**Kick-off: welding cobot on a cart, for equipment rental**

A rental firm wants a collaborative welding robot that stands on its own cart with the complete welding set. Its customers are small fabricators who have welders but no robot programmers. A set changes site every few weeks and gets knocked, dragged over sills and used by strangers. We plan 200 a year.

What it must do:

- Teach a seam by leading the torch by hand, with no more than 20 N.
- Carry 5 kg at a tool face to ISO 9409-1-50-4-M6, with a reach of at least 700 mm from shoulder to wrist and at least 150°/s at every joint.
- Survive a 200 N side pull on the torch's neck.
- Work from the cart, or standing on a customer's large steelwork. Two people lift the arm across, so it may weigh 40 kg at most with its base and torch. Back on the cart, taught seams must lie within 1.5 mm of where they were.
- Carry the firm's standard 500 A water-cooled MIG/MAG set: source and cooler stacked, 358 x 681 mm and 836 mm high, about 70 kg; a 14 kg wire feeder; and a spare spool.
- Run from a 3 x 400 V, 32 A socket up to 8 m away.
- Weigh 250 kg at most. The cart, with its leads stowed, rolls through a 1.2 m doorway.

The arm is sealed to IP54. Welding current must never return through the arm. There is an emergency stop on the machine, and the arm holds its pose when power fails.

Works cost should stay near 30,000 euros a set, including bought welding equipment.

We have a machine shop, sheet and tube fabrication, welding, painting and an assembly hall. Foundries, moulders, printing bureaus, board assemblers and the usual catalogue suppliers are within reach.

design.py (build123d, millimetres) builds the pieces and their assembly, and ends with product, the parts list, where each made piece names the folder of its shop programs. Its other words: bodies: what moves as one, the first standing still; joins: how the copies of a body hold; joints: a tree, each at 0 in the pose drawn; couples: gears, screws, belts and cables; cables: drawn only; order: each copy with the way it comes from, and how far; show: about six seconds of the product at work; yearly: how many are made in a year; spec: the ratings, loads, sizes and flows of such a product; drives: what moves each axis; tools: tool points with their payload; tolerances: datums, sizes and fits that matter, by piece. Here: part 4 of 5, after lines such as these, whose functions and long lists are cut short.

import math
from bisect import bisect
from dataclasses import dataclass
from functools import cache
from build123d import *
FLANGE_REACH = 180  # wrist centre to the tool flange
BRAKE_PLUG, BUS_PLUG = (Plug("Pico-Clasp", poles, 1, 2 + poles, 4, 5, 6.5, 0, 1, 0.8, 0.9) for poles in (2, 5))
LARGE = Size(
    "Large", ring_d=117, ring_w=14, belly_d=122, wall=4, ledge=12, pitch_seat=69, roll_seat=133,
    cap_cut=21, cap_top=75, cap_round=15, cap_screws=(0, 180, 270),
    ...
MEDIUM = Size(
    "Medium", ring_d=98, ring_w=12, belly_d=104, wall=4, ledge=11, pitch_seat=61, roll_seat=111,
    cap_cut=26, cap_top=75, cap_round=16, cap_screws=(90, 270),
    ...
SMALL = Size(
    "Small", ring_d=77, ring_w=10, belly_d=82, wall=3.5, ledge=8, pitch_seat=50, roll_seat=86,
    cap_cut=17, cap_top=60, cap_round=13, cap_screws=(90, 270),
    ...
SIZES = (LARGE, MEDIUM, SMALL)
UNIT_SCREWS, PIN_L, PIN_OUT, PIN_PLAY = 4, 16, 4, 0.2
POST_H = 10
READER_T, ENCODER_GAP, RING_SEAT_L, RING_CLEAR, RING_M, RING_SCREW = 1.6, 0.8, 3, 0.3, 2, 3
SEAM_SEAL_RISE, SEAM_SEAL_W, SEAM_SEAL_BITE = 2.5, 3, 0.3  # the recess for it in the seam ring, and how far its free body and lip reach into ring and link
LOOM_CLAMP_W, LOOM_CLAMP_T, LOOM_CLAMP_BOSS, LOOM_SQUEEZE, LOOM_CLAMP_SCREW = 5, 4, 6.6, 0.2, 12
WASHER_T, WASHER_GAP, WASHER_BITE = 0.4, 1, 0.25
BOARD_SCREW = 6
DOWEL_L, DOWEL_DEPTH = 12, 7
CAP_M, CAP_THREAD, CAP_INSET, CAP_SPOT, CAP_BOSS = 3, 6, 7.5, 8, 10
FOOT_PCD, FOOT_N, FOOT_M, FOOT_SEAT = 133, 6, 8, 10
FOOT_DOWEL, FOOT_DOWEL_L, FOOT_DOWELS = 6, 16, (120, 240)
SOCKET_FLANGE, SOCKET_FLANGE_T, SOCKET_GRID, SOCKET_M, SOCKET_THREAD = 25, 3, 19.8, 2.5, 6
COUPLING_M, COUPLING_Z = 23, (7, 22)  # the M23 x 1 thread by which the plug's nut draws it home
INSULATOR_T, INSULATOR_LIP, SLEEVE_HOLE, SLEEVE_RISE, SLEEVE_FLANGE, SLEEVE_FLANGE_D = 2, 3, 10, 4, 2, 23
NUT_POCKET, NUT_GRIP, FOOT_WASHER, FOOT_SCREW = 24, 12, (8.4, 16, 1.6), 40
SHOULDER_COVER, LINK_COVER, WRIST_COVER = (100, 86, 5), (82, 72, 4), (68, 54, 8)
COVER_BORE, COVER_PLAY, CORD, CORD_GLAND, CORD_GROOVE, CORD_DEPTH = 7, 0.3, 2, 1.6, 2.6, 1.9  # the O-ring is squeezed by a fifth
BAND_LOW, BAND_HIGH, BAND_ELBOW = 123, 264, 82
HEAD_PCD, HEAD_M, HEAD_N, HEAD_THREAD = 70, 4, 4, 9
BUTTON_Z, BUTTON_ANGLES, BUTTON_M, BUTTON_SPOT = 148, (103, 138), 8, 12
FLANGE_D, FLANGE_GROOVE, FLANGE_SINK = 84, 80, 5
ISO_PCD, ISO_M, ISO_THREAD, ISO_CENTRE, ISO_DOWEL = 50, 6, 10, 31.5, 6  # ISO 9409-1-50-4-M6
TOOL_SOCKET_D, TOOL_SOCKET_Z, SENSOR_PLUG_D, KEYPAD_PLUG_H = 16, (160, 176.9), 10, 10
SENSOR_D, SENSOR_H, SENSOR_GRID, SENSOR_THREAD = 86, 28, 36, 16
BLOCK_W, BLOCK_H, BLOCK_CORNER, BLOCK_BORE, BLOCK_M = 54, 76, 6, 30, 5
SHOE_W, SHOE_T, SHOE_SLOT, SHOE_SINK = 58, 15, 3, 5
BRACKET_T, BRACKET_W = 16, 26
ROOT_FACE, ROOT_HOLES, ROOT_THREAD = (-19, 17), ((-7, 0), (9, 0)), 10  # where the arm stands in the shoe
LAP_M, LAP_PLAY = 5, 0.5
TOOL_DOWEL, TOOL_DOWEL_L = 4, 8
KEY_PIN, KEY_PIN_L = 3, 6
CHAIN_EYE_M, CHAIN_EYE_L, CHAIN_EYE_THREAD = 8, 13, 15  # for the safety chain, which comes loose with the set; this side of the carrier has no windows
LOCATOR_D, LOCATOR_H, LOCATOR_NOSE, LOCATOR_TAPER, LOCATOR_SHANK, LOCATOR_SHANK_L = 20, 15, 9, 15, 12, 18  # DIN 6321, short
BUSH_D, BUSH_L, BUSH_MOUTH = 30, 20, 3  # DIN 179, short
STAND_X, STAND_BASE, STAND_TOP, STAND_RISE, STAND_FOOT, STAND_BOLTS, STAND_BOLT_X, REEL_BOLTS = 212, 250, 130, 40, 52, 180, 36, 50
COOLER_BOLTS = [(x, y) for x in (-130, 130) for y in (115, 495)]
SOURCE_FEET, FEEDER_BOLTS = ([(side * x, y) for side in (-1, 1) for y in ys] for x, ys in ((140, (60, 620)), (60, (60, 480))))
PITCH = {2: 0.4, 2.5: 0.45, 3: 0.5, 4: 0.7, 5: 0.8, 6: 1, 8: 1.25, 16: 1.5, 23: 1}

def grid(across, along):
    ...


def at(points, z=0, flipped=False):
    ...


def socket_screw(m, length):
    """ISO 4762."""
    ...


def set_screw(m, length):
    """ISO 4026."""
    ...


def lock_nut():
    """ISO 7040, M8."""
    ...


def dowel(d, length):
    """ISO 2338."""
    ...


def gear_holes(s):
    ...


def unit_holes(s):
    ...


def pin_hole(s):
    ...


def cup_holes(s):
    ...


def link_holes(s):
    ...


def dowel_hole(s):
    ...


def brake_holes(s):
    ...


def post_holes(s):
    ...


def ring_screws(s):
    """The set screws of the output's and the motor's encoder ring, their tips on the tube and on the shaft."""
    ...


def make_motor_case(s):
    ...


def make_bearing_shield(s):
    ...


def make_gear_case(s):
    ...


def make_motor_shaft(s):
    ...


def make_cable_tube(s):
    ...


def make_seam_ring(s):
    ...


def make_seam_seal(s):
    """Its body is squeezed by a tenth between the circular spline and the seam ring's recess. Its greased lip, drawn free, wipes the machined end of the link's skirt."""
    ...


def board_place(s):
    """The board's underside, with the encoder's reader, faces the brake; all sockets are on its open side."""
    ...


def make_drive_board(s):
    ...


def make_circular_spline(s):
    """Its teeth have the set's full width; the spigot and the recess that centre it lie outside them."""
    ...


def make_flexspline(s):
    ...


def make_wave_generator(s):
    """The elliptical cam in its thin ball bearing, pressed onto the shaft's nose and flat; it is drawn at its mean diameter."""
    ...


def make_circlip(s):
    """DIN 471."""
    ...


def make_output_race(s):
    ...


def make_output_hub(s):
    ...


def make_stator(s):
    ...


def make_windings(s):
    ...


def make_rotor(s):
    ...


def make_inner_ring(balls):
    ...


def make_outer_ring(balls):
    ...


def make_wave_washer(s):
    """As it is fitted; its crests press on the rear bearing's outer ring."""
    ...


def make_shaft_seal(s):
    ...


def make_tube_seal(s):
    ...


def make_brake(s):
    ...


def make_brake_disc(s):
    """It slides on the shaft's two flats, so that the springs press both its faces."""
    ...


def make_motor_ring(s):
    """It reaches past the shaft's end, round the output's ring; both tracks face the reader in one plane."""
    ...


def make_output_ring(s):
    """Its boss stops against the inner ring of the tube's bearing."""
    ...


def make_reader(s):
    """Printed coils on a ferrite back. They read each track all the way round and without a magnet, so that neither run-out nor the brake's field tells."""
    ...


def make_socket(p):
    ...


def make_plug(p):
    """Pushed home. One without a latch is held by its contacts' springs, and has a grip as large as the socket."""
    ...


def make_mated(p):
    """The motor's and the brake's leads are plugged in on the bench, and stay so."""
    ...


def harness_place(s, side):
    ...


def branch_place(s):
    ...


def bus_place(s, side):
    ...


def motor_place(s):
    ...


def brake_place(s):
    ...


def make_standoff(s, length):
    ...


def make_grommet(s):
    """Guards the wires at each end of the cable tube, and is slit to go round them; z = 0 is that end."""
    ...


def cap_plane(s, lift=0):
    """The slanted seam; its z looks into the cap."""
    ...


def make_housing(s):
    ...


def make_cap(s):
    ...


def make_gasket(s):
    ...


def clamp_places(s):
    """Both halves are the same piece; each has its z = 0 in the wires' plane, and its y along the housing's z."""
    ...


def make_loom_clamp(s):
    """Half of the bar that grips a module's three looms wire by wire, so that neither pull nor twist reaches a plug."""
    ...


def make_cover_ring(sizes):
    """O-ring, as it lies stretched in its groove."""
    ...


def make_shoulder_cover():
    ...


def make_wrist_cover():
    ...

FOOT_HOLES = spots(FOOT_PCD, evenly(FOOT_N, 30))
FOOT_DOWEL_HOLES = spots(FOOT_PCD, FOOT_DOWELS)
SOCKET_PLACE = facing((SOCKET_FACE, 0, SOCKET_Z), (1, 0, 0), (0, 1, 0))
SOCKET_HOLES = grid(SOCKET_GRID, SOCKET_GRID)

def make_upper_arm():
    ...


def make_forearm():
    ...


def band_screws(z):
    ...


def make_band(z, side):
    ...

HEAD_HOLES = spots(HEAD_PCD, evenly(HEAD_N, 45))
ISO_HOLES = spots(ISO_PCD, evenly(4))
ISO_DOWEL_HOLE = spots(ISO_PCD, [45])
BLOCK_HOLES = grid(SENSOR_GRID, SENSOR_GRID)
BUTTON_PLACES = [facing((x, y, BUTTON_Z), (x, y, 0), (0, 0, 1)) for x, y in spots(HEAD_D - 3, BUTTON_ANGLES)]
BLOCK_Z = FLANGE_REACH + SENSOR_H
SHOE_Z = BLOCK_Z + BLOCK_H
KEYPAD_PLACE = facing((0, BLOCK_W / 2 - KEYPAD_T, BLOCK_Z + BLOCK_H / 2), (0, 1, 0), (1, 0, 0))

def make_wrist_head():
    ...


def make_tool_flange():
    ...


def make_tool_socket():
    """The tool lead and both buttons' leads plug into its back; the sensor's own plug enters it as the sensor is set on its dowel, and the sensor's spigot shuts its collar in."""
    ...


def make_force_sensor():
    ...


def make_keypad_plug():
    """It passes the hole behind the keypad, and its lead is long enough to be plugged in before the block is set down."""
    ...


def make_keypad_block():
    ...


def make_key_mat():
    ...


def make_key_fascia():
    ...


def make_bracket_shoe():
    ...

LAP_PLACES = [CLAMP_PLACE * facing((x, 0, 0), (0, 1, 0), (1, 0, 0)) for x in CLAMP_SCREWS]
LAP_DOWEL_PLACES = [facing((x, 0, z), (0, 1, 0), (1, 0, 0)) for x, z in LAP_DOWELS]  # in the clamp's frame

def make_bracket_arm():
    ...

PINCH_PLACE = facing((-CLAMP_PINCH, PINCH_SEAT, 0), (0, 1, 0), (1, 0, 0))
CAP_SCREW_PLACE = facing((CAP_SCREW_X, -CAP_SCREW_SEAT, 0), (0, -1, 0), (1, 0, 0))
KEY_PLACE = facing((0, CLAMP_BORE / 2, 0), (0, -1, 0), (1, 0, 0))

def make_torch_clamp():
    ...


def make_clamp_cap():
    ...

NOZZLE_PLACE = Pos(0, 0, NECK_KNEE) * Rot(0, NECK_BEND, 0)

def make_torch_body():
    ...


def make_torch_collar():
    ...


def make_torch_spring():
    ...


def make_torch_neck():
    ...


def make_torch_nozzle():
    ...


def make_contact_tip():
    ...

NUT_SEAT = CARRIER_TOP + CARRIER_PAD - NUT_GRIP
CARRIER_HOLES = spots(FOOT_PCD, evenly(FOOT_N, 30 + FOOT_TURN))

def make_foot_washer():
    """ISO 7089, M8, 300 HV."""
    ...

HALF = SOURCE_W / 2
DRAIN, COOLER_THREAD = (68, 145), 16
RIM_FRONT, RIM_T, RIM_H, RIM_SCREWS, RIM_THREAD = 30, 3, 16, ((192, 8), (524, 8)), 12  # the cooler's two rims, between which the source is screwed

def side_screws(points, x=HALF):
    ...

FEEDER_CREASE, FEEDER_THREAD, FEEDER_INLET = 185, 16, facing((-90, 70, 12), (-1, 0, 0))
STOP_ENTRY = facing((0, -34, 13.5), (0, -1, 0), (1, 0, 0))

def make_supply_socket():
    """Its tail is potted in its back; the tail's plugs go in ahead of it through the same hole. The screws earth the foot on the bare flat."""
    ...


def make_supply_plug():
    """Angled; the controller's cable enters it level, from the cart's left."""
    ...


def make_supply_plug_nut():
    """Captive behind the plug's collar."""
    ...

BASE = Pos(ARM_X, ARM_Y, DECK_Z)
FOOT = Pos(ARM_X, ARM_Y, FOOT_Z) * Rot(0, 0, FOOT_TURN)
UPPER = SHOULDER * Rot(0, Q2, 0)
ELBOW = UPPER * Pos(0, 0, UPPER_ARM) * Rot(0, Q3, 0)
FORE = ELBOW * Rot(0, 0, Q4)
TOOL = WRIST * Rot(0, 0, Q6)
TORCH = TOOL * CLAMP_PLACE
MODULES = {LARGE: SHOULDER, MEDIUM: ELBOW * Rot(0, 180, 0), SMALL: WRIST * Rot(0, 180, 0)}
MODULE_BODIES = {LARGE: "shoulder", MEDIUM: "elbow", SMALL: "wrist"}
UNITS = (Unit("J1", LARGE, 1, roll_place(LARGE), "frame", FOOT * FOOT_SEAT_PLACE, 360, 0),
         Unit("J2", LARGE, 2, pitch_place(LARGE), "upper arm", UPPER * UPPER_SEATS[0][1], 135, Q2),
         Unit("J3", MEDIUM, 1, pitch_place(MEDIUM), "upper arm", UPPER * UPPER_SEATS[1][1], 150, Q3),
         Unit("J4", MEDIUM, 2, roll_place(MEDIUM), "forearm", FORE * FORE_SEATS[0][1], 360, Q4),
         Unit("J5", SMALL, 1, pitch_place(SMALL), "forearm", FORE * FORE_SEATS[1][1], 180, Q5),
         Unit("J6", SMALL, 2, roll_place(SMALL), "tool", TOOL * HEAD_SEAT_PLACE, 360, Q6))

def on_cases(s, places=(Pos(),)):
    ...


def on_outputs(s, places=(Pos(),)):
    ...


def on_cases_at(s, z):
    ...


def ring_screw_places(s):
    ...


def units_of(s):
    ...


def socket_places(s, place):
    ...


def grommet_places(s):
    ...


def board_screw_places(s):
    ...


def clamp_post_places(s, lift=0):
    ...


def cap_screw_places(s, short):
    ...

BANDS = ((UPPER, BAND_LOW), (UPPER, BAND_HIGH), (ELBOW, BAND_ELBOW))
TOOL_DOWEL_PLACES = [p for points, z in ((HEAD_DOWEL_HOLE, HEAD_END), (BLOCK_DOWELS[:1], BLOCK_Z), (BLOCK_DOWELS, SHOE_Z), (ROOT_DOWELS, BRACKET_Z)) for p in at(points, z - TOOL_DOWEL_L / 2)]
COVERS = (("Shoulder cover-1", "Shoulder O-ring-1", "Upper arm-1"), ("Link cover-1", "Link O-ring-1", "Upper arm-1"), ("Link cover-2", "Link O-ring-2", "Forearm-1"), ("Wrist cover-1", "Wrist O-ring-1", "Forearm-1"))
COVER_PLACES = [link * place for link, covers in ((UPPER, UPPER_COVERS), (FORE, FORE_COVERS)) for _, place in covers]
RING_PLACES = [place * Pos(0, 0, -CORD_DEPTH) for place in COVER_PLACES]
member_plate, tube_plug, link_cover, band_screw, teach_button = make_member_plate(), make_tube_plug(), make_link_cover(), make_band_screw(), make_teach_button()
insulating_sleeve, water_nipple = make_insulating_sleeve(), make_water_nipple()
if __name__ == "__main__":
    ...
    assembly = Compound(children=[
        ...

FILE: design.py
        *[BASE * p * insulating_sleeve for p in at(CARRIER_HOLES, NUT_SEAT)],  # Insulating sleeve
        *[FOOT * p * socket_screw(FOOT_M, FOOT_SCREW) for p in at(FOOT_HOLES, FOOT_SEAT)],  # Foot screw
        *[BASE * p * make_foot_washer() for p in at(CARRIER_HOLES, NUT_SEAT - SLEEVE_FLANGE, True)],  # Foot washer
        *[BASE * p * lock_nut() for p in at(CARRIER_HOLES, NUT_SEAT - SLEEVE_FLANGE - FOOT_WASHER[2], True)],  # Foot nut
        FOOT * SOCKET_PLACE * make_supply_socket(),  # Supply socket
        *[FOOT * SOCKET_PLACE * p * socket_screw(SOCKET_M, 8) for p in at(SOCKET_HOLES, SOCKET_FLANGE_T)],  # Supply socket screw
        FOOT * SOCKET_PLACE * make_supply_plug(),  # Supply plug
        FOOT * SOCKET_PLACE * make_supply_plug_nut(),  # Supply plug nut
        *[FOOT * p * dowel(FOOT_DOWEL, FOOT_DOWEL_L + INSULATOR_T) for p in at(FOOT_DOWEL_HOLES, -FOOT_DOWEL_L / 2 - INSULATOR_T)],  # Foot dowel
        UPPER * make_upper_arm(),  # Upper arm
        COVER_PLACES[0] * make_shoulder_cover(),  # Shoulder cover
        FORE * make_forearm(),  # Forearm
        *[p * link_cover for p in COVER_PLACES[1:3]],  # Link cover
        COVER_PLACES[3] * make_wrist_cover(),  # Wrist cover
        RING_PLACES[0] * make_cover_ring(SHOULDER_COVER),  # Shoulder O-ring
        *[p * make_cover_ring(LINK_COVER) for p in RING_PLACES[1:3]],  # Link O-ring
        RING_PLACES[3] * make_cover_ring(WRIST_COVER),  # Wrist O-ring
        MODULES[LARGE] * make_housing(LARGE),  # Large housing
        MODULES[LARGE] * make_cap(LARGE),  # Large cap
        MODULES[LARGE] * Location(cap_plane(LARGE)) * make_gasket(LARGE),  # Large gasket
        *[p * make_motor_case(LARGE) for p in on_cases(LARGE)],  # Large motor case
        *[p * make_bearing_shield(LARGE) for p in on_cases(LARGE)],  # Large bearing shield
        *[p * make_gear_case(LARGE) for p in on_cases(LARGE)],  # Large gear case
        *[p * make_motor_shaft(LARGE) for p in on_cases(LARGE)],  # Large motor shaft
        *[p * make_cable_tube(LARGE) for p in on_outputs(LARGE)],  # Large cable tube
        *[p * make_seam_ring(LARGE) for p in on_cases(LARGE)],  # Large seam ring
        *[p * make_drive_board(LARGE) for p in on_cases(LARGE, [board_place(LARGE)])],  # Large drive board
        *[p * make_circular_spline(LARGE) for p in on_cases(LARGE)],  # Large circular spline
        *[p * make_flexspline(LARGE) for p in on_outputs(LARGE)],  # Large flexspline
        *[p * make_wave_generator(LARGE) for p in on_cases(LARGE)],  # Large wave generator
        *[p * make_circlip(LARGE) for p in on_cases(LARGE)],  # Large circlip
        *[p * make_output_race(LARGE) for p in on_cases(LARGE)],  # Large output bearing race
        *[p * make_output_hub(LARGE) for p in on_outputs(LARGE)],  # Large output bearing hub
        *[p * make_stator(LARGE) for p in on_cases(LARGE)],  # Large stator
        *[p * make_windings(LARGE) for p in on_cases(LARGE)],  # Large windings
        *[p * make_rotor(LARGE) for p in on_cases(LARGE)],  # Large rotor
        *[p * make_inner_ring(LARGE.front_balls) for p in on_cases_at(LARGE, LARGE.front_bearing)],  # Large front bearing inner ring
        *[p * make_outer_ring(LARGE.front_balls) for p in on_cases_at(LARGE, LARGE.front_bearing)],  # Large front bearing outer ring
        *[p * make_inner_ring(LARGE.rear_balls) for p in on_cases_at(LARGE, LARGE.rear_bearing)],  # Large rear bearing inner ring
        *[p * make_outer_ring(LARGE.rear_balls) for p in on_cases_at(LARGE, LARGE.rear_bearing)],  # Large rear bearing outer ring
        *[p * make_inner_ring(LARGE.tube_balls) for p in on_cases_at(LARGE, LARGE.ring_front)],  # Large tube bearing inner ring
        *[p * make_outer_ring(LARGE.tube_balls) for p in on_cases_at(LARGE, LARGE.ring_front)],  # Large tube bearing outer ring
        *[p * make_wave_washer(LARGE) for p in on_cases(LARGE)],  # Large wave washer
        *[p * make_shaft_seal(LARGE) for p in on_cases(LARGE)],  # Large shaft seal
        *[p * make_tube_seal(LARGE) for p in on_cases(LARGE)],  # Large tube seal
        *[p * make_brake(LARGE) for p in on_cases(LARGE)],  # Large brake
        *[p * make_brake_disc(LARGE) for p in on_cases(LARGE)],  # Large brake disc
        *[p * make_motor_ring(LARGE) for p in on_cases(LARGE)],  # Large motor encoder ring
        *[p * make_output_ring(LARGE) for p in on_outputs(LARGE)],  # Large output encoder ring
        *[p * set_screw(RING_M, RING_SCREW) for p in ring_screw_places(LARGE)],  # Large ring screw
        *[p * make_reader(LARGE) for p in on_cases(LARGE)],  # Large encoder reader
        *[p * make_socket(LARGE.harness) for p in socket_places(LARGE, harness_place)],  # Large harness socket
        *[p * make_plug(LARGE.harness) for p in socket_places(LARGE, harness_place)[:3]],  # Large harness plug
        *[p * make_socket(LARGE.branch) for p in on_cases(LARGE, [branch_place(LARGE)])],  # Large branch socket
        on_cases(LARGE, [branch_place(LARGE)])[1] * make_plug(LARGE.branch),  # Large branch plug
        *[p * make_socket(BUS_PLUG) for p in socket_places(LARGE, bus_place)],  # Large bus socket
        *[p * make_plug(BUS_PLUG) for p in socket_places(LARGE, bus_place)],  # Large bus plug
        *[p * make_mated(LARGE.motor_plug) for p in on_cases(LARGE, [motor_place(LARGE)])],  # Large motor socket
        *[p * make_mated(BRAKE_PLUG) for p in on_cases(LARGE, [brake_place(LARGE)])],  # Large brake socket
        *[p * make_standoff(LARGE, POST_H) for p in on_cases(LARGE, at(post_holes(LARGE), LARGE.brake_end, True))],  # Large standoff
        *[p * make_standoff(LARGE, LARGE.clamp_post) for p in clamp_post_places(LARGE)],  # Large clamp post
        *[MODULES[LARGE] * p * make_loom_clamp(LARGE) for p in clamp_places(LARGE)],  # Large loom clamp
        *[p * socket_screw(LARGE.small_m, LOOM_CLAMP_SCREW) for p in clamp_post_places(LARGE, LARGE.clamp_post + 2 * LOOM_CLAMP_T)],  # Large clamp screw
        *[p * make_grommet(LARGE) for p in grommet_places(LARGE)],  # Large grommet
        *[p * make_seam_seal(LARGE) for p in on_cases(LARGE)],  # Large seam seal
        *[p * socket_screw(LARGE.unit_m, LARGE.unit_screw) for p in on_cases(LARGE, at(unit_holes(LARGE), LARGE.unit_seat))],  # Large unit screw
        *[p * dowel(LARGE.unit_m, PIN_L) for p in on_cases(LARGE, at(pin_hole(LARGE), -PIN_OUT))],  # Large unit pin
        *[p * socket_screw(LARGE.small_m, BOARD_SCREW) for p in board_screw_places(LARGE)],  # Large board screw
        *[p * socket_screw(LARGE.small_m, LARGE.brake_screw) for p in on_cases(LARGE, at(brake_holes(LARGE), LARGE.brake_end, True))],  # Large brake screw
        *[p * socket_screw(LARGE.gear_m, LARGE.gear_screw) for p in on_cases(LARGE, at(gear_holes(LARGE), LARGE.head_seat))],  # Large gear screw
        *[p * socket_screw(LARGE.boss_m, LARGE.boss_screw) for p in on_outputs(LARGE, at(cup_holes(LARGE), LARGE.cup_end - LARGE.boss_t, True))],  # Large cup screw
        *[p * socket_screw(LARGE.link_m, LARGE.link_screw) for p in on_outputs(LARGE, at(link_holes(LARGE), LARGE.out + LARGE.web))],  # Large link screw
        *[p * dowel(LARGE.dowel_d, DOWEL_L) for p in on_outputs(LARGE, at(dowel_hole(LARGE), LARGE.out - DOWEL_DEPTH))],  # Large dowel
        MODULES[MEDIUM] * make_housing(MEDIUM),  # Medium housing
        MODULES[MEDIUM] * make_cap(MEDIUM),  # Medium cap
        MODULES[MEDIUM] * Location(cap_plane(MEDIUM)) * make_gasket(MEDIUM),  # Medium gasket
        *[p * make_motor_case(MEDIUM) for p in on_cases(MEDIUM)],  # Medium motor case
        *[p * make_bearing_shield(MEDIUM) for p in on_cases(MEDIUM)],  # Medium bearing shield
        *[p * make_gear_case(MEDIUM) for p in on_cases(MEDIUM)],  # Medium gear case
        *[p * make_motor_shaft(MEDIUM) for p in on_cases(MEDIUM)],  # Medium motor shaft
        *[p * make_cable_tube(MEDIUM) for p in on_outputs(MEDIUM)],  # Medium cable tube
        *[p * make_seam_ring(MEDIUM) for p in on_cases(MEDIUM)],  # Medium seam ring
        *[p * make_drive_board(MEDIUM) for p in on_cases(MEDIUM, [board_place(MEDIUM)])],  # Medium drive board
        *[p * make_circular_spline(MEDIUM) for p in on_cases(MEDIUM)],  # Medium circular spline
        *[p * make_flexspline(MEDIUM) for p in on_outputs(MEDIUM)],  # Medium flexspline
        *[p * make_wave_generator(MEDIUM) for p in on_cases(MEDIUM)],  # Medium wave generator
        *[p * make_circlip(MEDIUM) for p in on_cases(MEDIUM)],  # Medium circlip
        *[p * make_output_race(MEDIUM) for p in on_cases(MEDIUM)],  # Medium output bearing race
        *[p * make_output_hub(MEDIUM) for p in on_outputs(MEDIUM)],  # Medium output bearing hub
        *[p * make_stator(MEDIUM) for p in on_cases(MEDIUM)],  # Medium stator
        *[p * make_windings(MEDIUM) for p in on_cases(MEDIUM)],  # Medium windings
        *[p * make_rotor(MEDIUM) for p in on_cases(MEDIUM)],  # Medium rotor
        *[p * make_inner_ring(MEDIUM.front_balls) for p in on_cases_at(MEDIUM, MEDIUM.front_bearing)],  # Medium front bearing inner ring
        *[p * make_outer_ring(MEDIUM.front_balls) for p in on_cases_at(MEDIUM, MEDIUM.front_bearing)],  # Medium front bearing outer ring
        *[p * make_inner_ring(MEDIUM.rear_balls) for p in on_cases_at(MEDIUM, MEDIUM.rear_bearing)],  # Medium rear bearing inner ring
        *[p * make_outer_ring(MEDIUM.rear_balls) for p in on_cases_at(MEDIUM, MEDIUM.rear_bearing)],  # Medium rear bearing outer ring
        *[p * make_inner_ring(MEDIUM.tube_balls) for p in on_cases_at(MEDIUM, MEDIUM.ring_front)],  # Medium tube bearing inner ring
        *[p * make_outer_ring(MEDIUM.tube_balls) for p in on_cases_at(MEDIUM, MEDIUM.ring_front)],  # Medium tube bearing outer ring
        *[p * make_wave_washer(MEDIUM) for p in on_cases(MEDIUM)],  # Medium wave washer
        *[p * make_shaft_seal(MEDIUM) for p in on_cases(MEDIUM)],  # Medium shaft seal
        *[p * make_tube_seal(MEDIUM) for p in on_cases(MEDIUM)],  # Medium tube seal
        *[p * make_brake(MEDIUM) for p in on_cases(MEDIUM)],  # Medium brake
        *[p * make_brake_disc(MEDIUM) for p in on_cases(MEDIUM)],  # Medium brake disc
        *[p * make_motor_ring(MEDIUM) for p in on_cases(MEDIUM)],  # Medium motor encoder ring
        *[p * make_output_ring(MEDIUM) for p in on_outputs(MEDIUM)],  # Medium output encoder ring
        *[p * set_screw(RING_M, RING_SCREW) for p in ring_screw_places(MEDIUM)],  # Medium ring screw
        *[p * make_reader(MEDIUM) for p in on_cases(MEDIUM)],  # Medium encoder reader
        *[p * make_socket(MEDIUM.harness) for p in socket_places(MEDIUM, harness_place)],  # Medium harness socket
        *[p * make_plug(MEDIUM.harness) for p in socket_places(MEDIUM, harness_place)[:3]],  # Medium harness plug
        *[p * make_socket(MEDIUM.branch) for p in on_cases(MEDIUM, [branch_place(MEDIUM)])],  # Medium branch socket
        on_cases(MEDIUM, [branch_place(MEDIUM)])[1] * make_plug(MEDIUM.branch),  # Medium branch plug
        *[p * make_socket(BUS_PLUG) for p in socket_places(MEDIUM, bus_place)],  # Medium bus socket
        *[p * make_plug(BUS_PLUG) for p in socket_places(MEDIUM, bus_place)],  # Medium bus plug
        *[p * make_mated(MEDIUM.motor_plug) for p in on_cases(MEDIUM, [motor_place(MEDIUM)])],  # Medium motor socket
        *[p * make_mated(BRAKE_PLUG) for p in on_cases(MEDIUM, [brake_place(MEDIUM)])],  # Medium brake socket
        *[p * make_standoff(MEDIUM, POST_H) for p in on_cases(MEDIUM, at(post_holes(MEDIUM), MEDIUM.brake_end, True))],  # Medium standoff
        *[p * make_standoff(MEDIUM, MEDIUM.clamp_post) for p in clamp_post_places(MEDIUM)],  # Medium clamp post
        *[MODULES[MEDIUM] * p * make_loom_clamp(MEDIUM) for p in clamp_places(MEDIUM)],  # Medium loom clamp
        *[p * socket_screw(MEDIUM.small_m, LOOM_CLAMP_SCREW) for p in clamp_post_places(MEDIUM, MEDIUM.clamp_post + 2 * LOOM_CLAMP_T)],  # Medium clamp screw
        *[p * make_grommet(MEDIUM) for p in grommet_places(MEDIUM)],  # Medium grommet
        *[p * make_seam_seal(MEDIUM) for p in on_cases(MEDIUM)],  # Medium seam seal
        *[p * socket_screw(MEDIUM.unit_m, MEDIUM.unit_screw) for p in on_cases(MEDIUM, at(unit_holes(MEDIUM), MEDIUM.unit_seat))],  # Medium unit screw
        *[p * dowel(MEDIUM.unit_m, PIN_L) for p in on_cases(MEDIUM, at(pin_hole(MEDIUM), -PIN_OUT))],  # Medium unit pin
        *[p * socket_screw(MEDIUM.small_m, BOARD_SCREW) for p in board_screw_places(MEDIUM)],  # Medium board screw
        *[p * socket_screw(MEDIUM.small_m, MEDIUM.brake_screw) for p in on_cases(MEDIUM, at(brake_holes(MEDIUM), MEDIUM.brake_end, True))],  # Medium brake screw
        *[p * socket_screw(MEDIUM.gear_m, MEDIUM.gear_screw) for p in on_cases(MEDIUM, at(gear_holes(MEDIUM), MEDIUM.head_seat))],  # Medium gear screw
        *[p * socket_screw(MEDIUM.boss_m, MEDIUM.boss_screw) for p in on_outputs(MEDIUM, at(cup_holes(MEDIUM), MEDIUM.cup_end - MEDIUM.boss_t, True))],  # Medium cup screw
        *[p * socket_screw(MEDIUM.link_m, MEDIUM.link_screw) for p in on_outputs(MEDIUM, at(link_holes(MEDIUM), MEDIUM.out + MEDIUM.web))],  # Medium link screw
        *[p * dowel(MEDIUM.dowel_d, DOWEL_L) for p in on_outputs(MEDIUM, at(dowel_hole(MEDIUM), MEDIUM.out - DOWEL_DEPTH))],  # Medium dowel
        MODULES[SMALL] * make_housing(SMALL),  # Small housing
        MODULES[SMALL] * make_cap(SMALL),  # Small cap
        MODULES[SMALL] * Location(cap_plane(SMALL)) * make_gasket(SMALL),  # Small gasket

        *[p * make_motor_case(SMALL) for p in on_cases(SMALL)],  # Small motor case
        *[p * make_bearing_shield(SMALL) for p in on_cases(SMALL)],  # Small bearing shield
        *[p * make_gear_case(SMALL) for p in on_cases(SMALL)],  # Small gear case
        *[p * make_motor_shaft(SMALL) for p in on_cases(SMALL)],  # Small motor shaft
        *[p * make_cable_tube(SMALL) for p in on_outputs(SMALL)],  # Small cable tube
        *[p * make_seam_ring(SMALL) for p in on_cases(SMALL)],  # Small seam ring
        *[p * make_drive_board(SMALL) for p in on_cases(SMALL, [board_place(SMALL)])],  # Small drive board
        *[p * make_circular_spline(SMALL) for p in on_cases(SMALL)],  # Small circular spline
        *[p * make_flexspline(SMALL) for p in on_outputs(SMALL)],  # Small flexspline
        *[p * make_wave_generator(SMALL) for p in on_cases(SMALL)],  # Small wave generator
        *[p * make_circlip(SMALL) for p in on_cases(SMALL)],  # Small circlip
        *[p * make_output_race(SMALL) for p in on_cases(SMALL)],  # Small output bearing race
        *[p * make_output_hub(SMALL) for p in on_outputs(SMALL)],  # Small output bearing hub
        *[p * make_stator(SMALL) for p in on_cases(SMALL)],  # Small stator
        *[p * make_windings(SMALL) for p in on_cases(SMALL)],  # Small windings
        *[p * make_rotor(SMALL) for p in on_cases(SMALL)],  # Small rotor
        *[p * make_inner_ring(SMALL.front_balls) for p in on_cases_at(SMALL, SMALL.front_bearing)],  # Small front bearing inner ring
        *[p * make_outer_ring(SMALL.front_balls) for p in on_cases_at(SMALL, SMALL.front_bearing)],  # Small front bearing outer ring
        *[p * make_inner_ring(SMALL.rear_balls) for p in on_cases_at(SMALL, SMALL.rear_bearing)],  # Small rear bearing inner ring
        *[p * make_outer_ring(SMALL.rear_balls) for p in on_cases_at(SMALL, SMALL.rear_bearing)],  # Small rear bearing outer ring
        *[p * make_inner_ring(SMALL.tube_balls) for p in on_cases_at(SMALL, SMALL.ring_front)],  # Small tube bearing inner ring
        *[p * make_outer_ring(SMALL.tube_balls) for p in on_cases_at(SMALL, SMALL.ring_front)],  # Small tube bearing outer ring
        *[p * make_wave_washer(SMALL) for p in on_cases(SMALL)],  # Small wave washer
        *[p * make_shaft_seal(SMALL) for p in on_cases(SMALL)],  # Small shaft seal
        *[p * make_tube_seal(SMALL) for p in on_cases(SMALL)],  # Small tube seal
        *[p * make_brake(SMALL) for p in on_cases(SMALL)],  # Small brake
        *[p * make_brake_disc(SMALL) for p in on_cases(SMALL)],  # Small brake disc
        *[p * make_motor_ring(SMALL) for p in on_cases(SMALL)],  # Small motor encoder ring
        *[p * make_output_ring(SMALL) for p in on_outputs(SMALL)],  # Small output encoder ring
        *[p * set_screw(RING_M, RING_SCREW) for p in ring_screw_places(SMALL)],  # Small ring screw
        *[p * make_reader(SMALL) for p in on_cases(SMALL)],  # Small encoder reader
        *[p * make_socket(SMALL.harness) for p in socket_places(SMALL, harness_place)],  # Small harness socket
        *[p * make_plug(SMALL.harness) for p in socket_places(SMALL, harness_place)[:3]],  # Small harness plug
        *[p * make_socket(BUS_PLUG) for p in socket_places(SMALL, bus_place)],  # Small bus socket
        *[p * make_plug(BUS_PLUG) for p in socket_places(SMALL, bus_place)],  # Small bus plug
        *[p * make_mated(SMALL.motor_plug) for p in on_cases(SMALL, [motor_place(SMALL)])],  # Small motor socket
        *[p * make_mated(BRAKE_PLUG) for p in on_cases(SMALL, [brake_place(SMALL)])],  # Small brake socket
        *[p * make_standoff(SMALL, POST_H) for p in on_cases(SMALL, at(post_holes(SMALL), SMALL.brake_end, True))],  # Small standoff
        *[p * make_standoff(SMALL, SMALL.clamp_post) for p in clamp_post_places(SMALL)],  # Small clamp post
        *[MODULES[SMALL] * p * make_loom_clamp(SMALL) for p in clamp_places(SMALL)],  # Small loom clamp
        *[p * socket_screw(SMALL.small_m, LOOM_CLAMP_SCREW) for p in clamp_post_places(SMALL, SMALL.clamp_post + 2 * LOOM_CLAMP_T)],  # Small clamp screw
        *[p * make_grommet(SMALL) for p in grommet_places(SMALL)],  # Small grommet
        *[p * make_seam_seal(SMALL) for p in on_cases(SMALL)],  # Small seam seal
        *[p * socket_screw(SMALL.unit_m, SMALL.unit_screw) for p in on_cases(SMALL, at(unit_holes(SMALL), SMALL.unit_seat))],  # Small unit screw
        *[p * dowel(SMALL.unit_m, PIN_L) for p in on_cases(SMALL, at(pin_hole(SMALL), -PIN_OUT))],  # Small unit pin
        *[p * socket_screw(SMALL.small_m, BOARD_SCREW) for p in board_screw_places(SMALL)],  # Small board screw
        *[p * socket_screw(SMALL.small_m, SMALL.brake_screw) for p in on_cases(SMALL, at(brake_holes(SMALL), SMALL.brake_end, True))],  # Small brake screw
        *[p * socket_screw(SMALL.gear_m, SMALL.gear_screw) for p in on_cases(SMALL, at(gear_holes(SMALL), SMALL.head_seat))],  # Small gear screw
        *[p * socket_screw(SMALL.boss_m, SMALL.boss_screw) for p in on_outputs(SMALL, at(cup_holes(SMALL), SMALL.cup_end - SMALL.boss_t, True))],  # Small cup screw
        *[p * socket_screw(SMALL.link_m, SMALL.link_screw) for p in on_outputs(SMALL, at(link_holes(SMALL), SMALL.out + SMALL.web))],  # Small link screw
        *[p * dowel(SMALL.dowel_d, DOWEL_L) for p in on_outputs(SMALL, at(dowel_hole(SMALL), SMALL.out - DOWEL_DEPTH))],  # Small dowel
        *[p * socket_screw(CAP_M, 12) for s in SIZES for p in cap_screw_places(s, True)],  # Short cap screw
        *[p * socket_screw(CAP_M, 25) for s in SIZES for p in cap_screw_places(s, False)],  # Long cap screw
        UPPER * make_band(BAND_LOW, -1),  # Lower band
        UPPER * make_band(BAND_LOW, 1),  # Lower band strap
        UPPER * make_band(BAND_HIGH, -1),  # Upper band
        UPPER * make_band(BAND_HIGH, 1),  # Upper band strap
        ELBOW * make_band(BAND_ELBOW, -1),  # Elbow band
        ELBOW * make_band(BAND_ELBOW, 1),  # Elbow band strap
        *[link * p * band_screw for link, z in BANDS for p in band_screws(z)],  # Band screw
        TOOL * make_wrist_head(),  # Wrist head
        TOOL * make_tool_flange(),  # Tool flange
        *[TOOL * p * socket_screw(HEAD_M, 12) for p in at(HEAD_HOLES, FLANGE_REACH - FLANGE_SINK)],  # Flange screw
        TOOL * make_tool_socket(),  # Tool socket
        *[TOOL * p * dowel(TOOL_DOWEL, TOOL_DOWEL_L) for p in TOOL_DOWEL_PLACES],  # Tool dowel
        *[TOOL * p * teach_button for p in BUTTON_PLACES],  # Teach button
        TOOL * Pos(*ISO_DOWEL_HOLE[0], FLANGE_REACH - 10) * dowel(ISO_DOWEL, 16),  # Sensor dowel
        TOOL * Pos(0, 0, FLANGE_REACH) * make_force_sensor(),  # Force sensor
        *[TOOL * p * socket_screw(ISO_M, 16) for p in at(ISO_HOLES, FLANGE_REACH + 8)],  # Sensor screw
        TOOL * Pos(0, 0, BLOCK_Z + 2) * make_keypad_plug(),  # Keypad plug
        TOOL * make_keypad_block(),  # Keypad block
        TOOL * KEYPAD_PLACE * make_key_mat(),  # Key mat
        TOOL * KEYPAD_PLACE * make_key_fascia(),  # Key fascia
        TOOL * make_bracket_shoe(),  # Bracket shoe
        *[TOOL * p * socket_screw(BLOCK_M, 100) for p in at(BLOCK_HOLES, SHOE_Z + SHOE_T - SHOE_SINK)],  # Block screw
        TOOL * make_bracket_arm(),  # Bracket arm
        *[TOOL * p * socket_screw(6, 20) for p in at(ROOT_HOLES, SHOE_Z, True)],  # Bracket screw
        TORCH * make_torch_clamp(),  # Torch clamp
        *[TOOL * p * Pos(0, 0, BRACKET_T / 2) * socket_screw(LAP_M, 16) for p in LAP_PLACES],  # Lap screw
        *[TORCH * p * Pos(0, 0, -TOOL_DOWEL_L / 2) * dowel(TOOL_DOWEL, TOOL_DOWEL_L) for p in LAP_DOWEL_PLACES],  # Lap dowel
        TORCH * KEY_PLACE * Pos(0, 0, -KEY_PIN_L / 2) * dowel(KEY_PIN, KEY_PIN_L),  # Torch key pin
        TORCH * make_clamp_cap(),  # Clamp cap
        TORCH * PINCH_PLACE * socket_screw(6, 25),  # Pinch screw
        TORCH * CAP_SCREW_PLACE * socket_screw(LAP_M, 25),  # Clamp cap screw
        TORCH * make_torch_body(),  # Torch body
        TORCH * make_torch_collar(),  # Torch collar
        TORCH * make_torch_spring(),  # Torch cable guard
        TORCH * make_torch_neck(),  # Torch neck
        TORCH * NOZZLE_PLACE * make_torch_nozzle(),  # Torch nozzle
        TORCH * NOZZLE_PLACE * make_contact_tip(),  # Contact tip
    ])


# ================================================================ the product
def xyz(v):
    return [round(c, 4) for c in v]


def point(place, x=0, y=0, z=0):
    return xyz((place * Pos(x, y, z)).position)


def way(place, x=0, y=0, z=1):
    return xyz(((place * Pos(x, y, z)).position - place.position).normalized())


def copies(piece, count):
    return [f"{piece}-{k}" for k in range(1, count + 1)]


def firsts(*pieces):
    return [f"{piece}-1" for piece in pieces]


def made(piece, material, finish):
    return {piece: {"folder": piece.lower().replace(" ", "_"), "material": material, "finish": finish}}


def bought(name, parts, **more):
    """parts: (piece, material, finish, grams) for each part of one unit as it is sold."""
    return {piece: {"bought": name, "material": material, "finish": finish, "grams": grams, **(more if k == 0 else {})} for k, (piece, material, finish, grams) in enumerate(parts)}


def standard(**sizes):
    return {piece.replace("_", " "): {"bought": size} for piece, size in sizes.items()}


def tapped_at(m, places, z0, z1, male=False):
    return [{"male": male, "d": m, "pitch": PITCH[m], "from": point(place, z=z0), "to": point(place, z=z1)} for place in places]


def tapped(m, points, z0, z1, male=False):
    return tapped_at(m, at(points), z0, z1, male)


STEEL, ALLOY, BAR, STRONG_BAR, CAST, NYLON, LAMINATE = "mild steel S235", "alloy steel 42CrMo4", "aluminium 6061-T6", "aluminium 7075-T6", "aluminium A356", "PA12", "phenolic laminate"
ABOVE, BELOW, FRONT, REAR, LEFT, RIGHT = (0, 0, 1), (0, 0, -1), (0, -1, 0), (0, 1, 0), (-1, 0, 0), (1, 0, 0)
BLACK, WHITE, YELLOW, BRIGHT = "black paint", "white paint", "#e8cf2a paint", "aluminium"

# 180 degrees a second is 3000 rpm at the motor: the two larger motors are ordered with a faster winding than their frames' usual one.
# The gears are hollow sets, made to order with the drive unit's flange, bore and bolt circles.
# rated and peak torque of the joint; torque, current and speed of the motor, and its current at the joint's peak; torque of the brake; the board's fuse for the next module;
# grams of the gear's, the motor's and the output bearing's parts, and of the brake
RATINGS = {LARGE: dict(rated=135, peak=330, gear=137, motor=2.4, amps=21, rpm=3200, peak_amps=41, brake=2.5, fuse=25,
                       splines=(420, 125, 370), rings=(291, 170, 191), output=(520, 490), stop=(260, 14)),
           MEDIUM: dict(rated=65, peak=155, gear=67, motor=1.25, amps=11, rpm=3200, peak_amps=20, brake=1.2, fuse=8,
                        splines=(230, 65, 175), rings=(161, 110, 112), output=(290, 250), stop=(170, 14)),
           SMALL: dict(rated=24, peak=54, gear=24, motor=0.42, amps=4.4, rpm=3800, peak_amps=8, brake=0.45, fuse=None,
                       splines=(85, 30, 50), rings=(69, 43, 49), output=(135, 100), stop=(85, 7))}
RATIO, SPEED = 100, 180


def ball_bearing(piece, balls):
    name = f"BEARING {balls.number}" if 6800 <= balls.number <= 6805 else f"sealed deep groove ball bearing {balls.number}, {balls.bore} x {balls.d} x {balls.w}"
    return bought(name, [(f"{piece} {side} ring", "bearing steel", "ground steel", round(share * balls.grams, 1)) for side, share in (("inner", 0.4), ("outer", 0.6))])


def twin_encoder(s):
    n, rings = s.name, (("output", s.ring_seat - 2 * RING_CLEAR), ("motor", s.encoder_d))
    pieces = bought(f"inductive twin ring encoder {s.encoder_d}, bores {s.ring_seat:g} and {s.tube_balls.bore}, absolute 17 and 19 bit, with non-volatile turn counter, gap {ENCODER_GAP} +-0.4, 3.3 V",
                    [*[(f"{n} {side} encoder ring", BAR, BRIGHT, round(d * d / 200)) for side, d in rings], (f"{n} encoder reader", "FR4", "green", round(s.encoder_d**2 / 500))])
    for (side, d), screw in zip(rings, ring_screws(s)):
        pieces[f"{n} {side} encoder ring"]["threads"] = tapped_at(RING_M, [screw], d / 2 - screw.position.X, -RING_SCREW)
    return pieces


def connector(p, *pieces):
    name = f"keyed upright board socket {p.name} with its plug, {p.poles} contacts, {p.amps} A, {p.wide:g} x {p.deep:g} x {p.mated:g} mated"
    return bought(name, [(piece, "PA6", "white plastic" if p.latch else "#d9c040 plastic", round(p.wide * p.deep * p.mated / 450 / len(pieces), 1)) for piece in pieces])


def standoff(piece, m, length):
    return bought(f"male-female hexagon standoff M{m} x {length} + 6, {m + 2.5:g} across flats, brass", [(piece, "brass", "brass", round(0.06 * m * length, 1))],
                  threads=tapped(m, [(0, 0)], 0, -6, True) + tapped(m, [(0, 0)], length, length - 8))


def module_pieces(s):
    n, r, m = s.name, RATINGS[s], s.small_m
    screw = lambda d, length: {"bought": f"ISO4762 M{d}x{length}"}
    return {
        **made(f"{n} housing", CAST, WHITE), **made(f"{n} cap", "ABS", "black plastic"), **made(f"{n} gasket", "foam", "black foam"), **made(f"{n} seam ring", BAR, "chrome"),
        **made(f"{n} motor case", BAR, BRIGHT), **made(f"{n} bearing shield", BAR, BRIGHT), **made(f"{n} gear case", BAR, BRIGHT),
        **made(f"{n} motor shaft", ALLOY, "blackened steel"), **made(f"{n} cable tube", ALLOY, "chrome"),
        **made(f"{n} drive board", "FR4", "green"), **made(f"{n} loom clamp", NYLON, "white plastic"),
        **bought(f"strain wave reducer, hollow cup component set {s.gear}, {RATIO} to 1, {r['gear']} N m, flange {s.gear_d}, with friction shim",
                 zip((f"{n} circular spline", f"{n} flexspline", f"{n} wave generator"), ("cast iron", "alloy steel", "bearing steel"), ("grey steel", "bright steel", "bright steel"), r["splines"])),
        **bought(f"frameless torque motor {s.stator_d} x {s.stack}, bore {s.rotor_bore}, {r['motor']} N m, 48 V, wound for {r['amps']} A and {r['rpm']} rpm",
                 zip((f"{n} stator", f"{n} windings", f"{n} rotor"), ("laminated silicon steel", "copper, potted", "steel ring with neodymium magnets"), ("steel", "copper", "nickel"), r["rings"])),
        **bought(f"sealed crossed roller bearing for strain wave gear {s.gear}, {s.tube_balls.bore} x {s.gear_d}, bolted",
                 zip((f"{n} output bearing hub", f"{n} output bearing race"), ["bearing steel"] * 2, ["ground steel"] * 2, r["output"][::-1]),
                 threads=tapped(s.boss_m, cup_holes(s), s.cup_end, s.cup_end + s.cup_thread) + tapped(s.link_m, link_holes(s), s.out, s.out - s.link_thread)),
        **bought(f"hollow spring-applied brake {r['brake']} N m, 24 V, 8 W, bore {s.tail:g}, {s.brake_d} x {s.brake_w}",
                 zip((f"{n} brake", f"{n} brake disc"), (STEEL, "steel disc with linings"), ("zinc steel", "black linings"), r["stop"]), threads=tapped(m, post_holes(s), s.brake_end, s.brake_end + 7)),
        **ball_bearing(f"{n} front bearing", s.front_balls), **ball_bearing(f"{n} rear bearing", s.rear_balls), **ball_bearing(f"{n} tube bearing", s.tube_balls), **twin_encoder(s),
        **bought(f"shaft circlip DIN 471 {s.shaft_end} x {s.clip_t}, groove {s.clip_groove} x {s.clip_t + 0.1:g}", [(f"{n} circlip", "spring steel", "blackened steel", round(s.shaft_end**2 * s.clip_t / 380, 1))], flexible=True),
        **bought(f"wave spring washer for a bore of {s.rear_balls.d}, {s.rear_balls.d - 0.4:g} x {s.lip_d} x {WASHER_T}, {s.waves} waves, {s.washer_free} high when free, 50 N at a height of {WASHER_GAP}",
                 [(f"{n} wave washer", "spring steel", "bright steel", round(s.rear_balls.d * WASHER_T / 24, 1))], flexible=True),
        **bought(f"rotary shaft seal {s.front_balls.bore} x {s.seal_d} x {s.seal_w}, type G, nbr", [(f"{n} shaft seal", "rubber NBR", "black rubber", 2)]),
        **bought(f"rotary shaft seal {s.tube_balls.bore} x {s.tube_balls.d - 1} x {s.seal_w}, type G, nbr", [(f"{n} tube seal", "rubber NBR", "black rubber", 1)]),
        **bought(f"V-lip face seal for a gland of {s.gear_d} x {s.gear_d + 2 * SEAM_SEAL_RISE:g} x {SEAM_SEAL_W}, lathe cut to size, nbr", [(f"{n} seam seal", "rubber NBR", "black rubber", round(s.gear_d / 60, 1))]),
        **bought(f"slit rubber cable grommet for a tube of {s.tube_balls.bore} x {s.tube_bore}", [(f"{n} grommet", "rubber", "black rubber", 0.5)]),
        **connector(s.harness, f"{n} harness socket", f"{n} harness plug"), **(connector(s.branch, f"{n} branch socket", f"{n} branch plug") if s.branch else {}),
        **connector(BUS_PLUG, f"{n} bus socket", f"{n} bus plug"), **connector(s.motor_plug, f"{n} motor socket"), **connector(BRAKE_PLUG, f"{n} brake socket"),
        **standoff(f"{n} standoff", m, POST_H), **standoff(f"{n} clamp post", m, s.clamp_post), f"{n} clamp screw": screw(m, LOOM_CLAMP_SCREW),
        f"{n} board screw": screw(m, BOARD_SCREW), f"{n} brake screw": screw(m, s.brake_screw), f"{n} gear screw": screw(s.gear_m, s.gear_screw),
        f"{n} unit screw": screw(s.unit_m, s.unit_screw), f"{n} unit pin": {"bought": f"ISO2338 {s.unit_m}x{PIN_L}"}, f"{n} ring screw": {"bought": f"ISO4026 M{RING_M}x{RING_SCREW}"},
        f"{n} cup screw": screw(s.boss_m, s.boss_screw), f"{n} link screw": screw(s.link_m, s.link_screw), f"{n} dowel": {"bought": f"ISO2338 {s.dowel_d}x{DOWEL_L}"}}


FRAME = ("Rail", "Hoop", "Cross member", "Member plate", "Front post", "Inner post", "Shelf bar", "Shelf rail", "Floor", "Shelf", "Deck", "Deck edge", "Floor edge", "Stop plate", "Castor pad")
BAND_NAMES = ("Lower band", "Upper band", "Elbow band")
COOLER_PARTS = (("Cooler", "steel DC01", "#1c1c1e paint", 17500), ("Cooler right panel", "steel DC01", YELLOW, 1500), ("Cooler left panel", "steel DC01", YELLOW, 1500),
                ("Cooler filler", "HDPE", "white plastic", 300), ("Cooler filler cap", "PP", "black plastic", 20), ("Cooler drain plug", "PP", "white plastic", 10))
SOURCE_PARTS = (("Power source", "steel DC01", "#26282c paint", 41000), ("Source right panel", "steel DC01", YELLOW, 2800), ("Source left panel", "steel DC01", YELLOW, 2800), ("Source air filter", "PP", "black plastic", 300),
                ("Welding plug", "brass in rubber", "black rubber", 160), ("Return plug", "brass in rubber", "#a82838 rubber", 160), ("Control plug", "zinc", "#55585c paint", 90),
                ("Interface plug", "zinc", "#55585c paint", 90))
FEEDER_PARTS = (("Wire feeder", "steel DC01", BLACK, 11000), ("Feeder cover", "steel DC01", YELLOW, 1900), ("Feeder handle", STEEL, BLACK, 400), ("Feeder front hinge", "PA6", "black plastic", 20),
                ("Feeder rear hinge", "PA6", "black plastic", 20),
                ("Feeder torch socket", "brass", "brass", 90), ("Feeder water coupling", "brass", "#c0283c paint", 30))
LOCK_PARTS = (("Floor lock", STEEL, "zinc steel", 1300), ("Floor lock pedal", STEEL, "#d08a4c paint", 120), ("Floor lock release", STEEL, "#d08a4c paint", 80), ("Floor lock foot", STEEL, "#b8763c paint", 450))
MAGNET_PARTS = (("Magnet", "steel with neodymium magnets", "nickel", 1000), ("Magnet top", BAR, YELLOW, 180), ("Magnet knob", BAR, BRIGHT, 60))
TORCH_PARTS = (("Torch body", "PA6-GF30", "#26262e plastic", 520), ("Torch collar", BAR, BRIGHT, 130), ("Torch cable guard", "spring steel", "bright steel", 140),
               ("Torch neck", "brass", "nickel", 330), ("Torch nozzle", "copper", "nickel", 110), ("Contact tip", "copper", "copper", 40))
STOP_PARTS = (("Stop button base", "ABS", "grey plastic", 71), ("Stop button lid", "ABS", "yellow plastic", 40), ("Stop button head", "PA6", "red plastic", 28))


def names(parts, number=1):
    return [f"{part[0]}-{number}" for part in parts]


PIECES = {}
for piece in (*FRAME, "Front stop", "Reel stand"):
    PIECES |= made(piece, STEEL, BLACK)
for piece in ("Magnet carrier", "Wrist head", "Tool flange", "Keypad block", "Bracket shoe"):
    PIECES |= made(piece, BAR, BRIGHT)
for piece in ("Bracket arm", "Torch clamp", "Clamp cap"):
    PIECES |= made(piece, STRONG_BAR, BRIGHT)
for piece, (_, opening, _) in (("Shoulder O-ring", SHOULDER_COVER), ("Link O-ring", LINK_COVER), ("Wrist O-ring", WRIST_COVER)):
    PIECES[piece] = {"bought": f"ORING {opening - 2 * CORD}x{CORD}"}
for piece in (*BAND_NAMES, *[f"{band} strap" for band in BAND_NAMES], "Wrist cover"):
    PIECES |= made(piece, NYLON, "white plastic")
for size in SIZES:
    PIECES |= module_pieces(size)
PIECES |= {
    **made("Foot", BAR, WHITE), **made("Upper arm", CAST, WHITE), **made("Forearm", CAST, WHITE), **made("Shoulder cover", NYLON, "black plastic"), **made("Link cover", NYLON, "black plastic"),
    **made("Insulating plate", LAMINATE, "#3a2c22 plastic"),
    **standard(Floor_bolt="ISO4017 M8x20", Floor_nut="ISO7040 M8", Castor_bolt="ISO4017 M8x12", Reel_bolt="ISO4017 M8x16", Cooler_bolt="ISO4017 M8x16", Earth_bolt="ISO4017 M8x16",
               Feeder_bolt="ISO4017 M8x20", Source_screw="ISO7380 M6x12", Interface_screw="ISO4762 M4x10", Torch_key_pin=f"ISO2338 {KEY_PIN}x{KEY_PIN_L}", Clamp_cap_screw="ISO4762 M5x25",
               Tool_dowel=f"ISO2338 {TOOL_DOWEL}x{TOOL_DOWEL_L}", Lap_dowel=f"ISO2338 {TOOL_DOWEL}x{TOOL_DOWEL_L}", Stop_button_gland="GLAND M16", Stop_button_screw="ISO4762 M4x10", Magnet_screw="ISO4762 M6x60",
               Foot_screw=f"ISO4762 M8x{FOOT_SCREW}", Foot_washer="ISO7089 M8", Foot_nut="ISO7040 M8", Supply_socket_screw=f"ISO4762 M{SOCKET_M}x8",
               Short_cap_screw="ISO4762 M3x12", Long_cap_screw="ISO4762 M3x25", Band_screw="TAPPING 2.9x13", Flange_screw="ISO4762 M4x12", Sensor_dowel="ISO2338 6x16",
               Sensor_screw="ISO4762 M6x16", Block_screw="ISO4762 M5x100", Bracket_screw="ISO4762 M6x20", Lap_screw="ISO4762 M5x16", Pinch_screw="ISO4762 M6x25"),
    **bought("braked swivel castor, white nylon wheel 125 x 37, black fork, plate 100 x 85, 200 kg", [("Swivel plate", STEEL, "#3c4044 paint", 304), ("Swivel fork", STEEL, "#3c4044 paint", 583), ("Swivel wheel", "PA6", "#e6e2d6 plastic", 305)]),
    **bought("fixed castor, nylon wheel 125 x 37, plate 100 x 85, 200 kg", [("Fixed bracket", STEEL, "#3c4044 paint", 357), ("Fixed wheel", "PA6", "#e6e2d6 plastic", 305)]),
    **bought("pedal floor brake with self-locking toggle and return spring, for castors of 125, plate 100 x 85", LOCK_PARTS),
    **bought("cable reel 325 with drag brake, slip rings 400 V 40 A, thermal cut-out and 10 m of mains lead, 4 x 10 mm2", [("Reel hub", STEEL, BLACK, 1400), ("Reel drum", "steel DC01", BLACK, 3200), ("Reel cable", "copper in rubber", "#48484a rubber", 7500)],
             threads=tapped(8, grid(REEL_BOLTS, REEL_BOLTS), 0, 11)),
    **bought("spool of welding wire 1.2, bore 52, part used", [("Spool", "PS", "black plastic", 600), ("Spool wire", STEEL, "bright steel", 5000)]),
    **bought("water cooler for a welding torch, 400 V, 1.5 kW, 4.5 l, with flow switch", COOLER_PARTS, threads=tapped(8, COOLER_BOLTS, 0, COOLER_THREAD)),
    **bought("inverter MIG/MAG power source 500 A, 3 x 400 V, with robot socket, two-channel enable and the twist-lock plugs of its leads", SOURCE_PARTS,
             threads=tapped_at(6, side_screws(RIM_SCREWS, HALF - 3 - RIM_T), 0, -RIM_THREAD)),
    **bought("four-roll MIG/MAG feed unit, 42 V, 25 m a minute", FEEDER_PARTS, threads=tapped(8, FEEDER_BOLTS, 0, FEEDER_THREAD)),
    **bought("robot welding interface in a flanged box 76 x 96, 24 V, CAN, with two-channel safety relay", [("Welding interface", "aluminium A380", "#3c4044 paint", 380)]),
    **bought("Euro torch connector 500 A, with two water tails", [("Torch plug", "brass in PA6", "black plastic", 320)]), **bought("plug nipple for a water tail, bore 5", [("Water nipple", "brass", "brass", 16)]),
    **bought(f"zirconia dowel {FOOT_DOWEL} m6 x {FOOT_DOWEL_L + INSULATOR_T}", [("Foot dowel", "zirconia ceramic", "white", 3)]),
    **bought("flanged insulating sleeve for an M8 screw, epoxy glass G11", [("Insulating sleeve", "epoxy glass laminate", "#3a2c22 plastic", 2)]),
    **bought("ribbed rubber plug for a tube of 32 x 2", [("Tube plug", "rubber", "black rubber", 7)]), **bought("mains plug IEC 60309, 400 V, 32 A, 5 poles", [("Mains plug", "PA6", "#b82828 plastic", 230)]),
    **bought("crimped ring terminal M8, 16 mm2", [("Earth lug", "copper", "tin", 9)]), **bought("work clamp for a return lead, 500 A", [("Work clamp", "brass", "brass", 900)]),
    **bought("self-closing quick coupling for shielding gas, hose 6", [("Gas coupling", "brass", "brass", 80)]),
    **bought("emergency stop button in a box 68 x 68, 40 mm head, 2 NC, cable entry M16", STOP_PARTS,
             threads=tapped_at(16, [STOP_ENTRY], 0, -2.5)),
    **bought("switchable permanent magnet 72 x 56, 2600 N on thick steel", MAGNET_PARTS),
    **bought("lifting eye bolt DIN 580, M8, 140 kg", [("Chain eye", "steel C15", "zinc steel", 60)], threads=tapped(CHAIN_EYE_M, [(0, 0)], 0, -CHAIN_EYE_L, True)),
    **bought(f"hardened locating pin DIN 6321 form B, {LOCATOR_D} g6 x {LOCATOR_H}, shank {LOCATOR_SHANK} n6", [("Round locating pin", "hardened tool steel", "ground steel", 48)]),
    **bought(f"hardened diamond locating pin DIN 6321 form C, {LOCATOR_D} g6 x {LOCATOR_H}, shank {LOCATOR_SHANK} n6", [("Diamond locating pin", "hardened tool steel", "ground steel", 39)]),
    **bought(f"hardened press-fit bush DIN 179 form A, {LOCATOR_D} F7 x {BUSH_D} n6 x {BUSH_L}", [("Locating bush", "hardened tool steel", "ground steel", 60)]),
    **bought(f"keyed panel socket M23 with a sealed square flange {SOCKET_FLANGE} and a potted tail, 4 power and 4 signal contacts, earthed shell, 60 V, 2 x 30 A", [("Supply socket", "brass", "nickel", 60)],
             threads=tapped(COUPLING_M, [(0, 0)], *COUPLING_Z, True)),
    **bought("keyed angled plug M23 with coupling nut, 4 power and 4 signal contacts, earthed shell, 60 V, 2 x 30 A",
             [("Supply plug nut", "brass", "nickel", 30), ("Supply plug", "zinc", "black paint", 100)], threads=tapped(COUPLING_M, [(0, 0)], *COUPLING_Z)),
    **bought("sealed push button M8, 1 NO, 24 V, with a plug-in lead", [("Teach button", "stainless steel", "#505458 paint", 6)], threads=tapped(BUTTON_M, [(0, 0)], 0, -11, True)),
    **bought(f"keyed round tool socket {TOOL_SOCKET_D}, 8 contacts, 24 V, 2 A, with three headers on its back", [("Tool socket", "brass", "nickel", 14)]),
    **bought("six-axis force and torque sensor 86 x 28, 500 N, 30 N m, overload stops to 150 N m, 24 V, CAN, 2 button inputs, with the plug of its keypad port, insulated, for ISO 9409-1-50-4-M6",
             [("Force sensor", BAR, BRIGHT, 340), ("Keypad plug", "PA6", "black plastic", 1)], threads=tapped(BLOCK_M, BLOCK_HOLES, SENSOR_H, SENSOR_H - SENSOR_THREAD)),
    **bought("self-adhesive teach keypad, 15 keys, CAN with 120 ohm termination, 24 V", [("Key mat", "silicone", "black rubber", 5), ("Key fascia", BAR, BRIGHT, 4)]),
    **bought("water-cooled robot MIG/MAG torch 500 A, neck 35 degrees", TORCH_PARTS)}


# ---------------------------------------------------------------- bodies
def sockets(u):
    return [*u.copies("harness socket", 2), *u.copies("bus socket", 2), u.one("motor socket"), u.one("brake socket"), *(u.copies("branch socket") if u.size.branch else [])]


def plugs(u):
    """The bus plugs first, as they lie lowest. The second unit's loom takes its 48 V from the branch socket, and the tool lead takes none."""
    power = u.copies("harness plug", 2)
    return u.copies("bus plug", 2) + (power if u.number == 1 else power[:1] + (firsts(f"{u.size.name} branch plug") if u.size.branch else []))


def board_screws(u):
    before = len(units_of(u.size)[0].board_screws) * (u.number - 1)
    return copies(f"{u.size.name} board screw", before + len(u.board_screws))[before:]


def clamp_parts(s):
    return [copies(f"{s.name} {piece}", 2) for piece in ("clamp post", "loom clamp", "clamp screw")]


def unit_bodies(u):
    s, each, (output_screw, motor_screw) = u.size, lambda *pieces: [u.one(piece) for piece in pieces], u.copies("ring screw", 2)
    return {u.module: each("motor case", "bearing shield", "gear case", "seam ring", "seam seal", "drive board", "circular spline", "output bearing race", "stator", "windings", "wave washer", "shaft seal",
                           "brake", "encoder reader", "unit pin", "front bearing outer ring", "rear bearing outer ring") + sockets(u) + plugs(u)
            + u.copies("standoff", 3) + board_screws(u) + u.copies("brake screw", 3) + u.copies("unit screw", UNIT_SCREWS) + u.copies("gear screw", s.gear_n),
            u.link: each("cable tube", "flexspline", "output bearing hub", "output encoder ring", "dowel", "tube bearing inner ring")
            + [output_screw] + u.copies("grommet", 2) + u.copies("cup screw", s.boss_n) + u.copies("link screw", s.link_n - 1),
            f"{u.joint} rotor": each("motor shaft", "wave generator", "circlip", "rotor", "brake disc", "motor encoder ring", "front bearing inner ring", "rear bearing inner ring",
                                     "tube bearing outer ring", "tube seal") + [motor_screw]}


def cap_screws(s):
    before = SIZES[:SIZES.index(s)]
    return [f"{name}-{sum(len(cap_screw_places(b, short)) for b in before) + k + 1}" for name, short in (("Short cap screw", True), ("Long cap screw", False)) for k in range(len(cap_screw_places(s, short)))]


def band_copies(k):
    return [*firsts(BAND_NAMES[k], f"{BAND_NAMES[k]} strap"), f"Band screw-{2 * k + 1}", f"Band screw-{2 * k + 2}"]


TOOL_DOWELS = copies("Tool dowel", len(TOOL_DOWEL_PLACES))

BODIES = {"frame": ["Rail-1"], **{MODULE_BODIES[s]: firsts(f"{s.name} housing", f"{s.name} cap", f"{s.name} gasket") + cap_screws(s) + sum(clamp_parts(s), []) for s in SIZES},
          "upper arm": [*COVERS[0], *COVERS[1][:2], *band_copies(0), *band_copies(1)], "forearm": [*COVERS[2], *COVERS[3][:2]],
          "tool": firsts("Wrist head", "Tool flange", "Sensor dowel", "Force sensor", "Keypad block", "Key mat", "Key fascia", "Bracket shoe", "Bracket arm", "Torch clamp", "Pinch screw")
          + firsts("Tool socket", "Keypad plug", "Torch key pin", "Clamp cap", "Clamp cap screw") + names(TORCH_PARTS) + TOOL_DOWELS
          + copies("Flange screw", HEAD_N) + copies("Teach button", 2) + copies("Sensor screw", 4) + copies("Block screw", 4) + copies("Bracket screw", 2) + copies("Lap screw", 2) + copies("Lap dowel", 2),
          **{f"fork {k}": [f"Swivel fork-{k}"] for k in (1, 2)}, **{f"wheel {k + 1}": [wheel] for k, wheel in enumerate(copies("Swivel wheel", 2) + copies("Fixed wheel", 2))},
          "reel": firsts("Reel drum", "Reel cable"), "lock foot": ["Floor lock foot-1"]}
BODIES["elbow"] += band_copies(2)
for unit in UNITS:
    for body, members in unit_bodies(unit).items():
        BODIES.setdefault(body, []).extend(members)


# ---------------------------------------------------------------- joins
def unit_joins(u):
    shaft, board, hub, tube = u.one("motor shaft"), u.one("drive board"), u.one("output bearing hub"), u.one("cable tube")
    # the front inner ring is also wetted with retaining compound, against the gear's thrust
    pressed = [(u.one("shaft seal"), u.one("bearing shield")), (u.one("unit pin"), u.one("motor case")), (u.one("seam seal"), u.one("seam ring")),
               *[(grommet, tube) for grommet in u.copies("grommet", 2)], *[(part, hub) for part in (u.one("dowel"), tube)],
               *[(u.one(part), shaft) for part in ("front bearing inner ring", "rear bearing inner ring", "tube bearing outer ring", "tube seal", "wave generator")]]
    bonded = [(u.one("stator"), u.one("motor case")), (u.one("rotor"), shaft), (u.one("front bearing outer ring"), u.one("bearing shield")), (u.one("seam ring"), u.one("motor case"))]
    soldered = [(part, board) for part in (u.one("encoder reader"), *sockets(u))]
    return [[*pair, how] for how, pairs in (("press", pressed), ("glue", bonded), ("solder", soldered)) for pair in pairs] + [[u.one("circlip"), shaft, "snap"]]


WELDS = [*[(hoop, "Rail-1") for hoop in copies("Hoop", 2)], *[(f"Cross member-{k}", "Rail-1") for k in (1, 4)], *[(f"Cross member-{k}", hoop) for k in (2, 3, 5, 6) for hoop in copies("Hoop", 2)],
         *[(sheet, hoop) for sheet in ("Floor-1", "Deck-1") for hoop in copies("Hoop", 2)], *[("Floor-1" if k < 4 else "Deck-1", f"Cross member-{k}") for k in range(1, 7)],
         *[(f"{sheet} edge-1", other) for sheet in ("Floor", "Deck") for other in (f"{sheet}-1", "Hoop-1")],
         ("Front post-1", "Hoop-1"), *[(f"Inner post-{k}", other) for k in (1, 2) for other in ("Floor-1", f"Cross member-{k + 3}", "Shelf bar-2", f"Shelf rail-{k}")],
         *[(piece, post) for k, post in ((1, "Rail-1"), (2, "Front post-1")) for piece in ("Shelf bar-1", f"Shelf rail-{k}")], *[("Shelf-1", tube) for tube in copies("Shelf bar", 2) + copies("Shelf rail", 2)],
         ("Stop plate-1", "Cross member-4"), *[(f"Castor pad-{k}", f"Cross member-{1 if k < 3 else 3}") for k in range(1, 6)],
         *[(f"Member plate-{2 * k - end}", f"Cross member-{k}") for k in range(1, 7) for end in (0, 1)]]
FLOOR_ENDS, DECK_ENDS = firsts("Mains plug", "Gas coupling"), firsts("Work clamp", "Torch plug") + copies("Water nipple", 2)  # of leads and hoses
LOCATING_PINS, LOCATING_BUSHES = firsts("Round locating pin", "Diamond locating pin"), copies("Locating bush", 2)
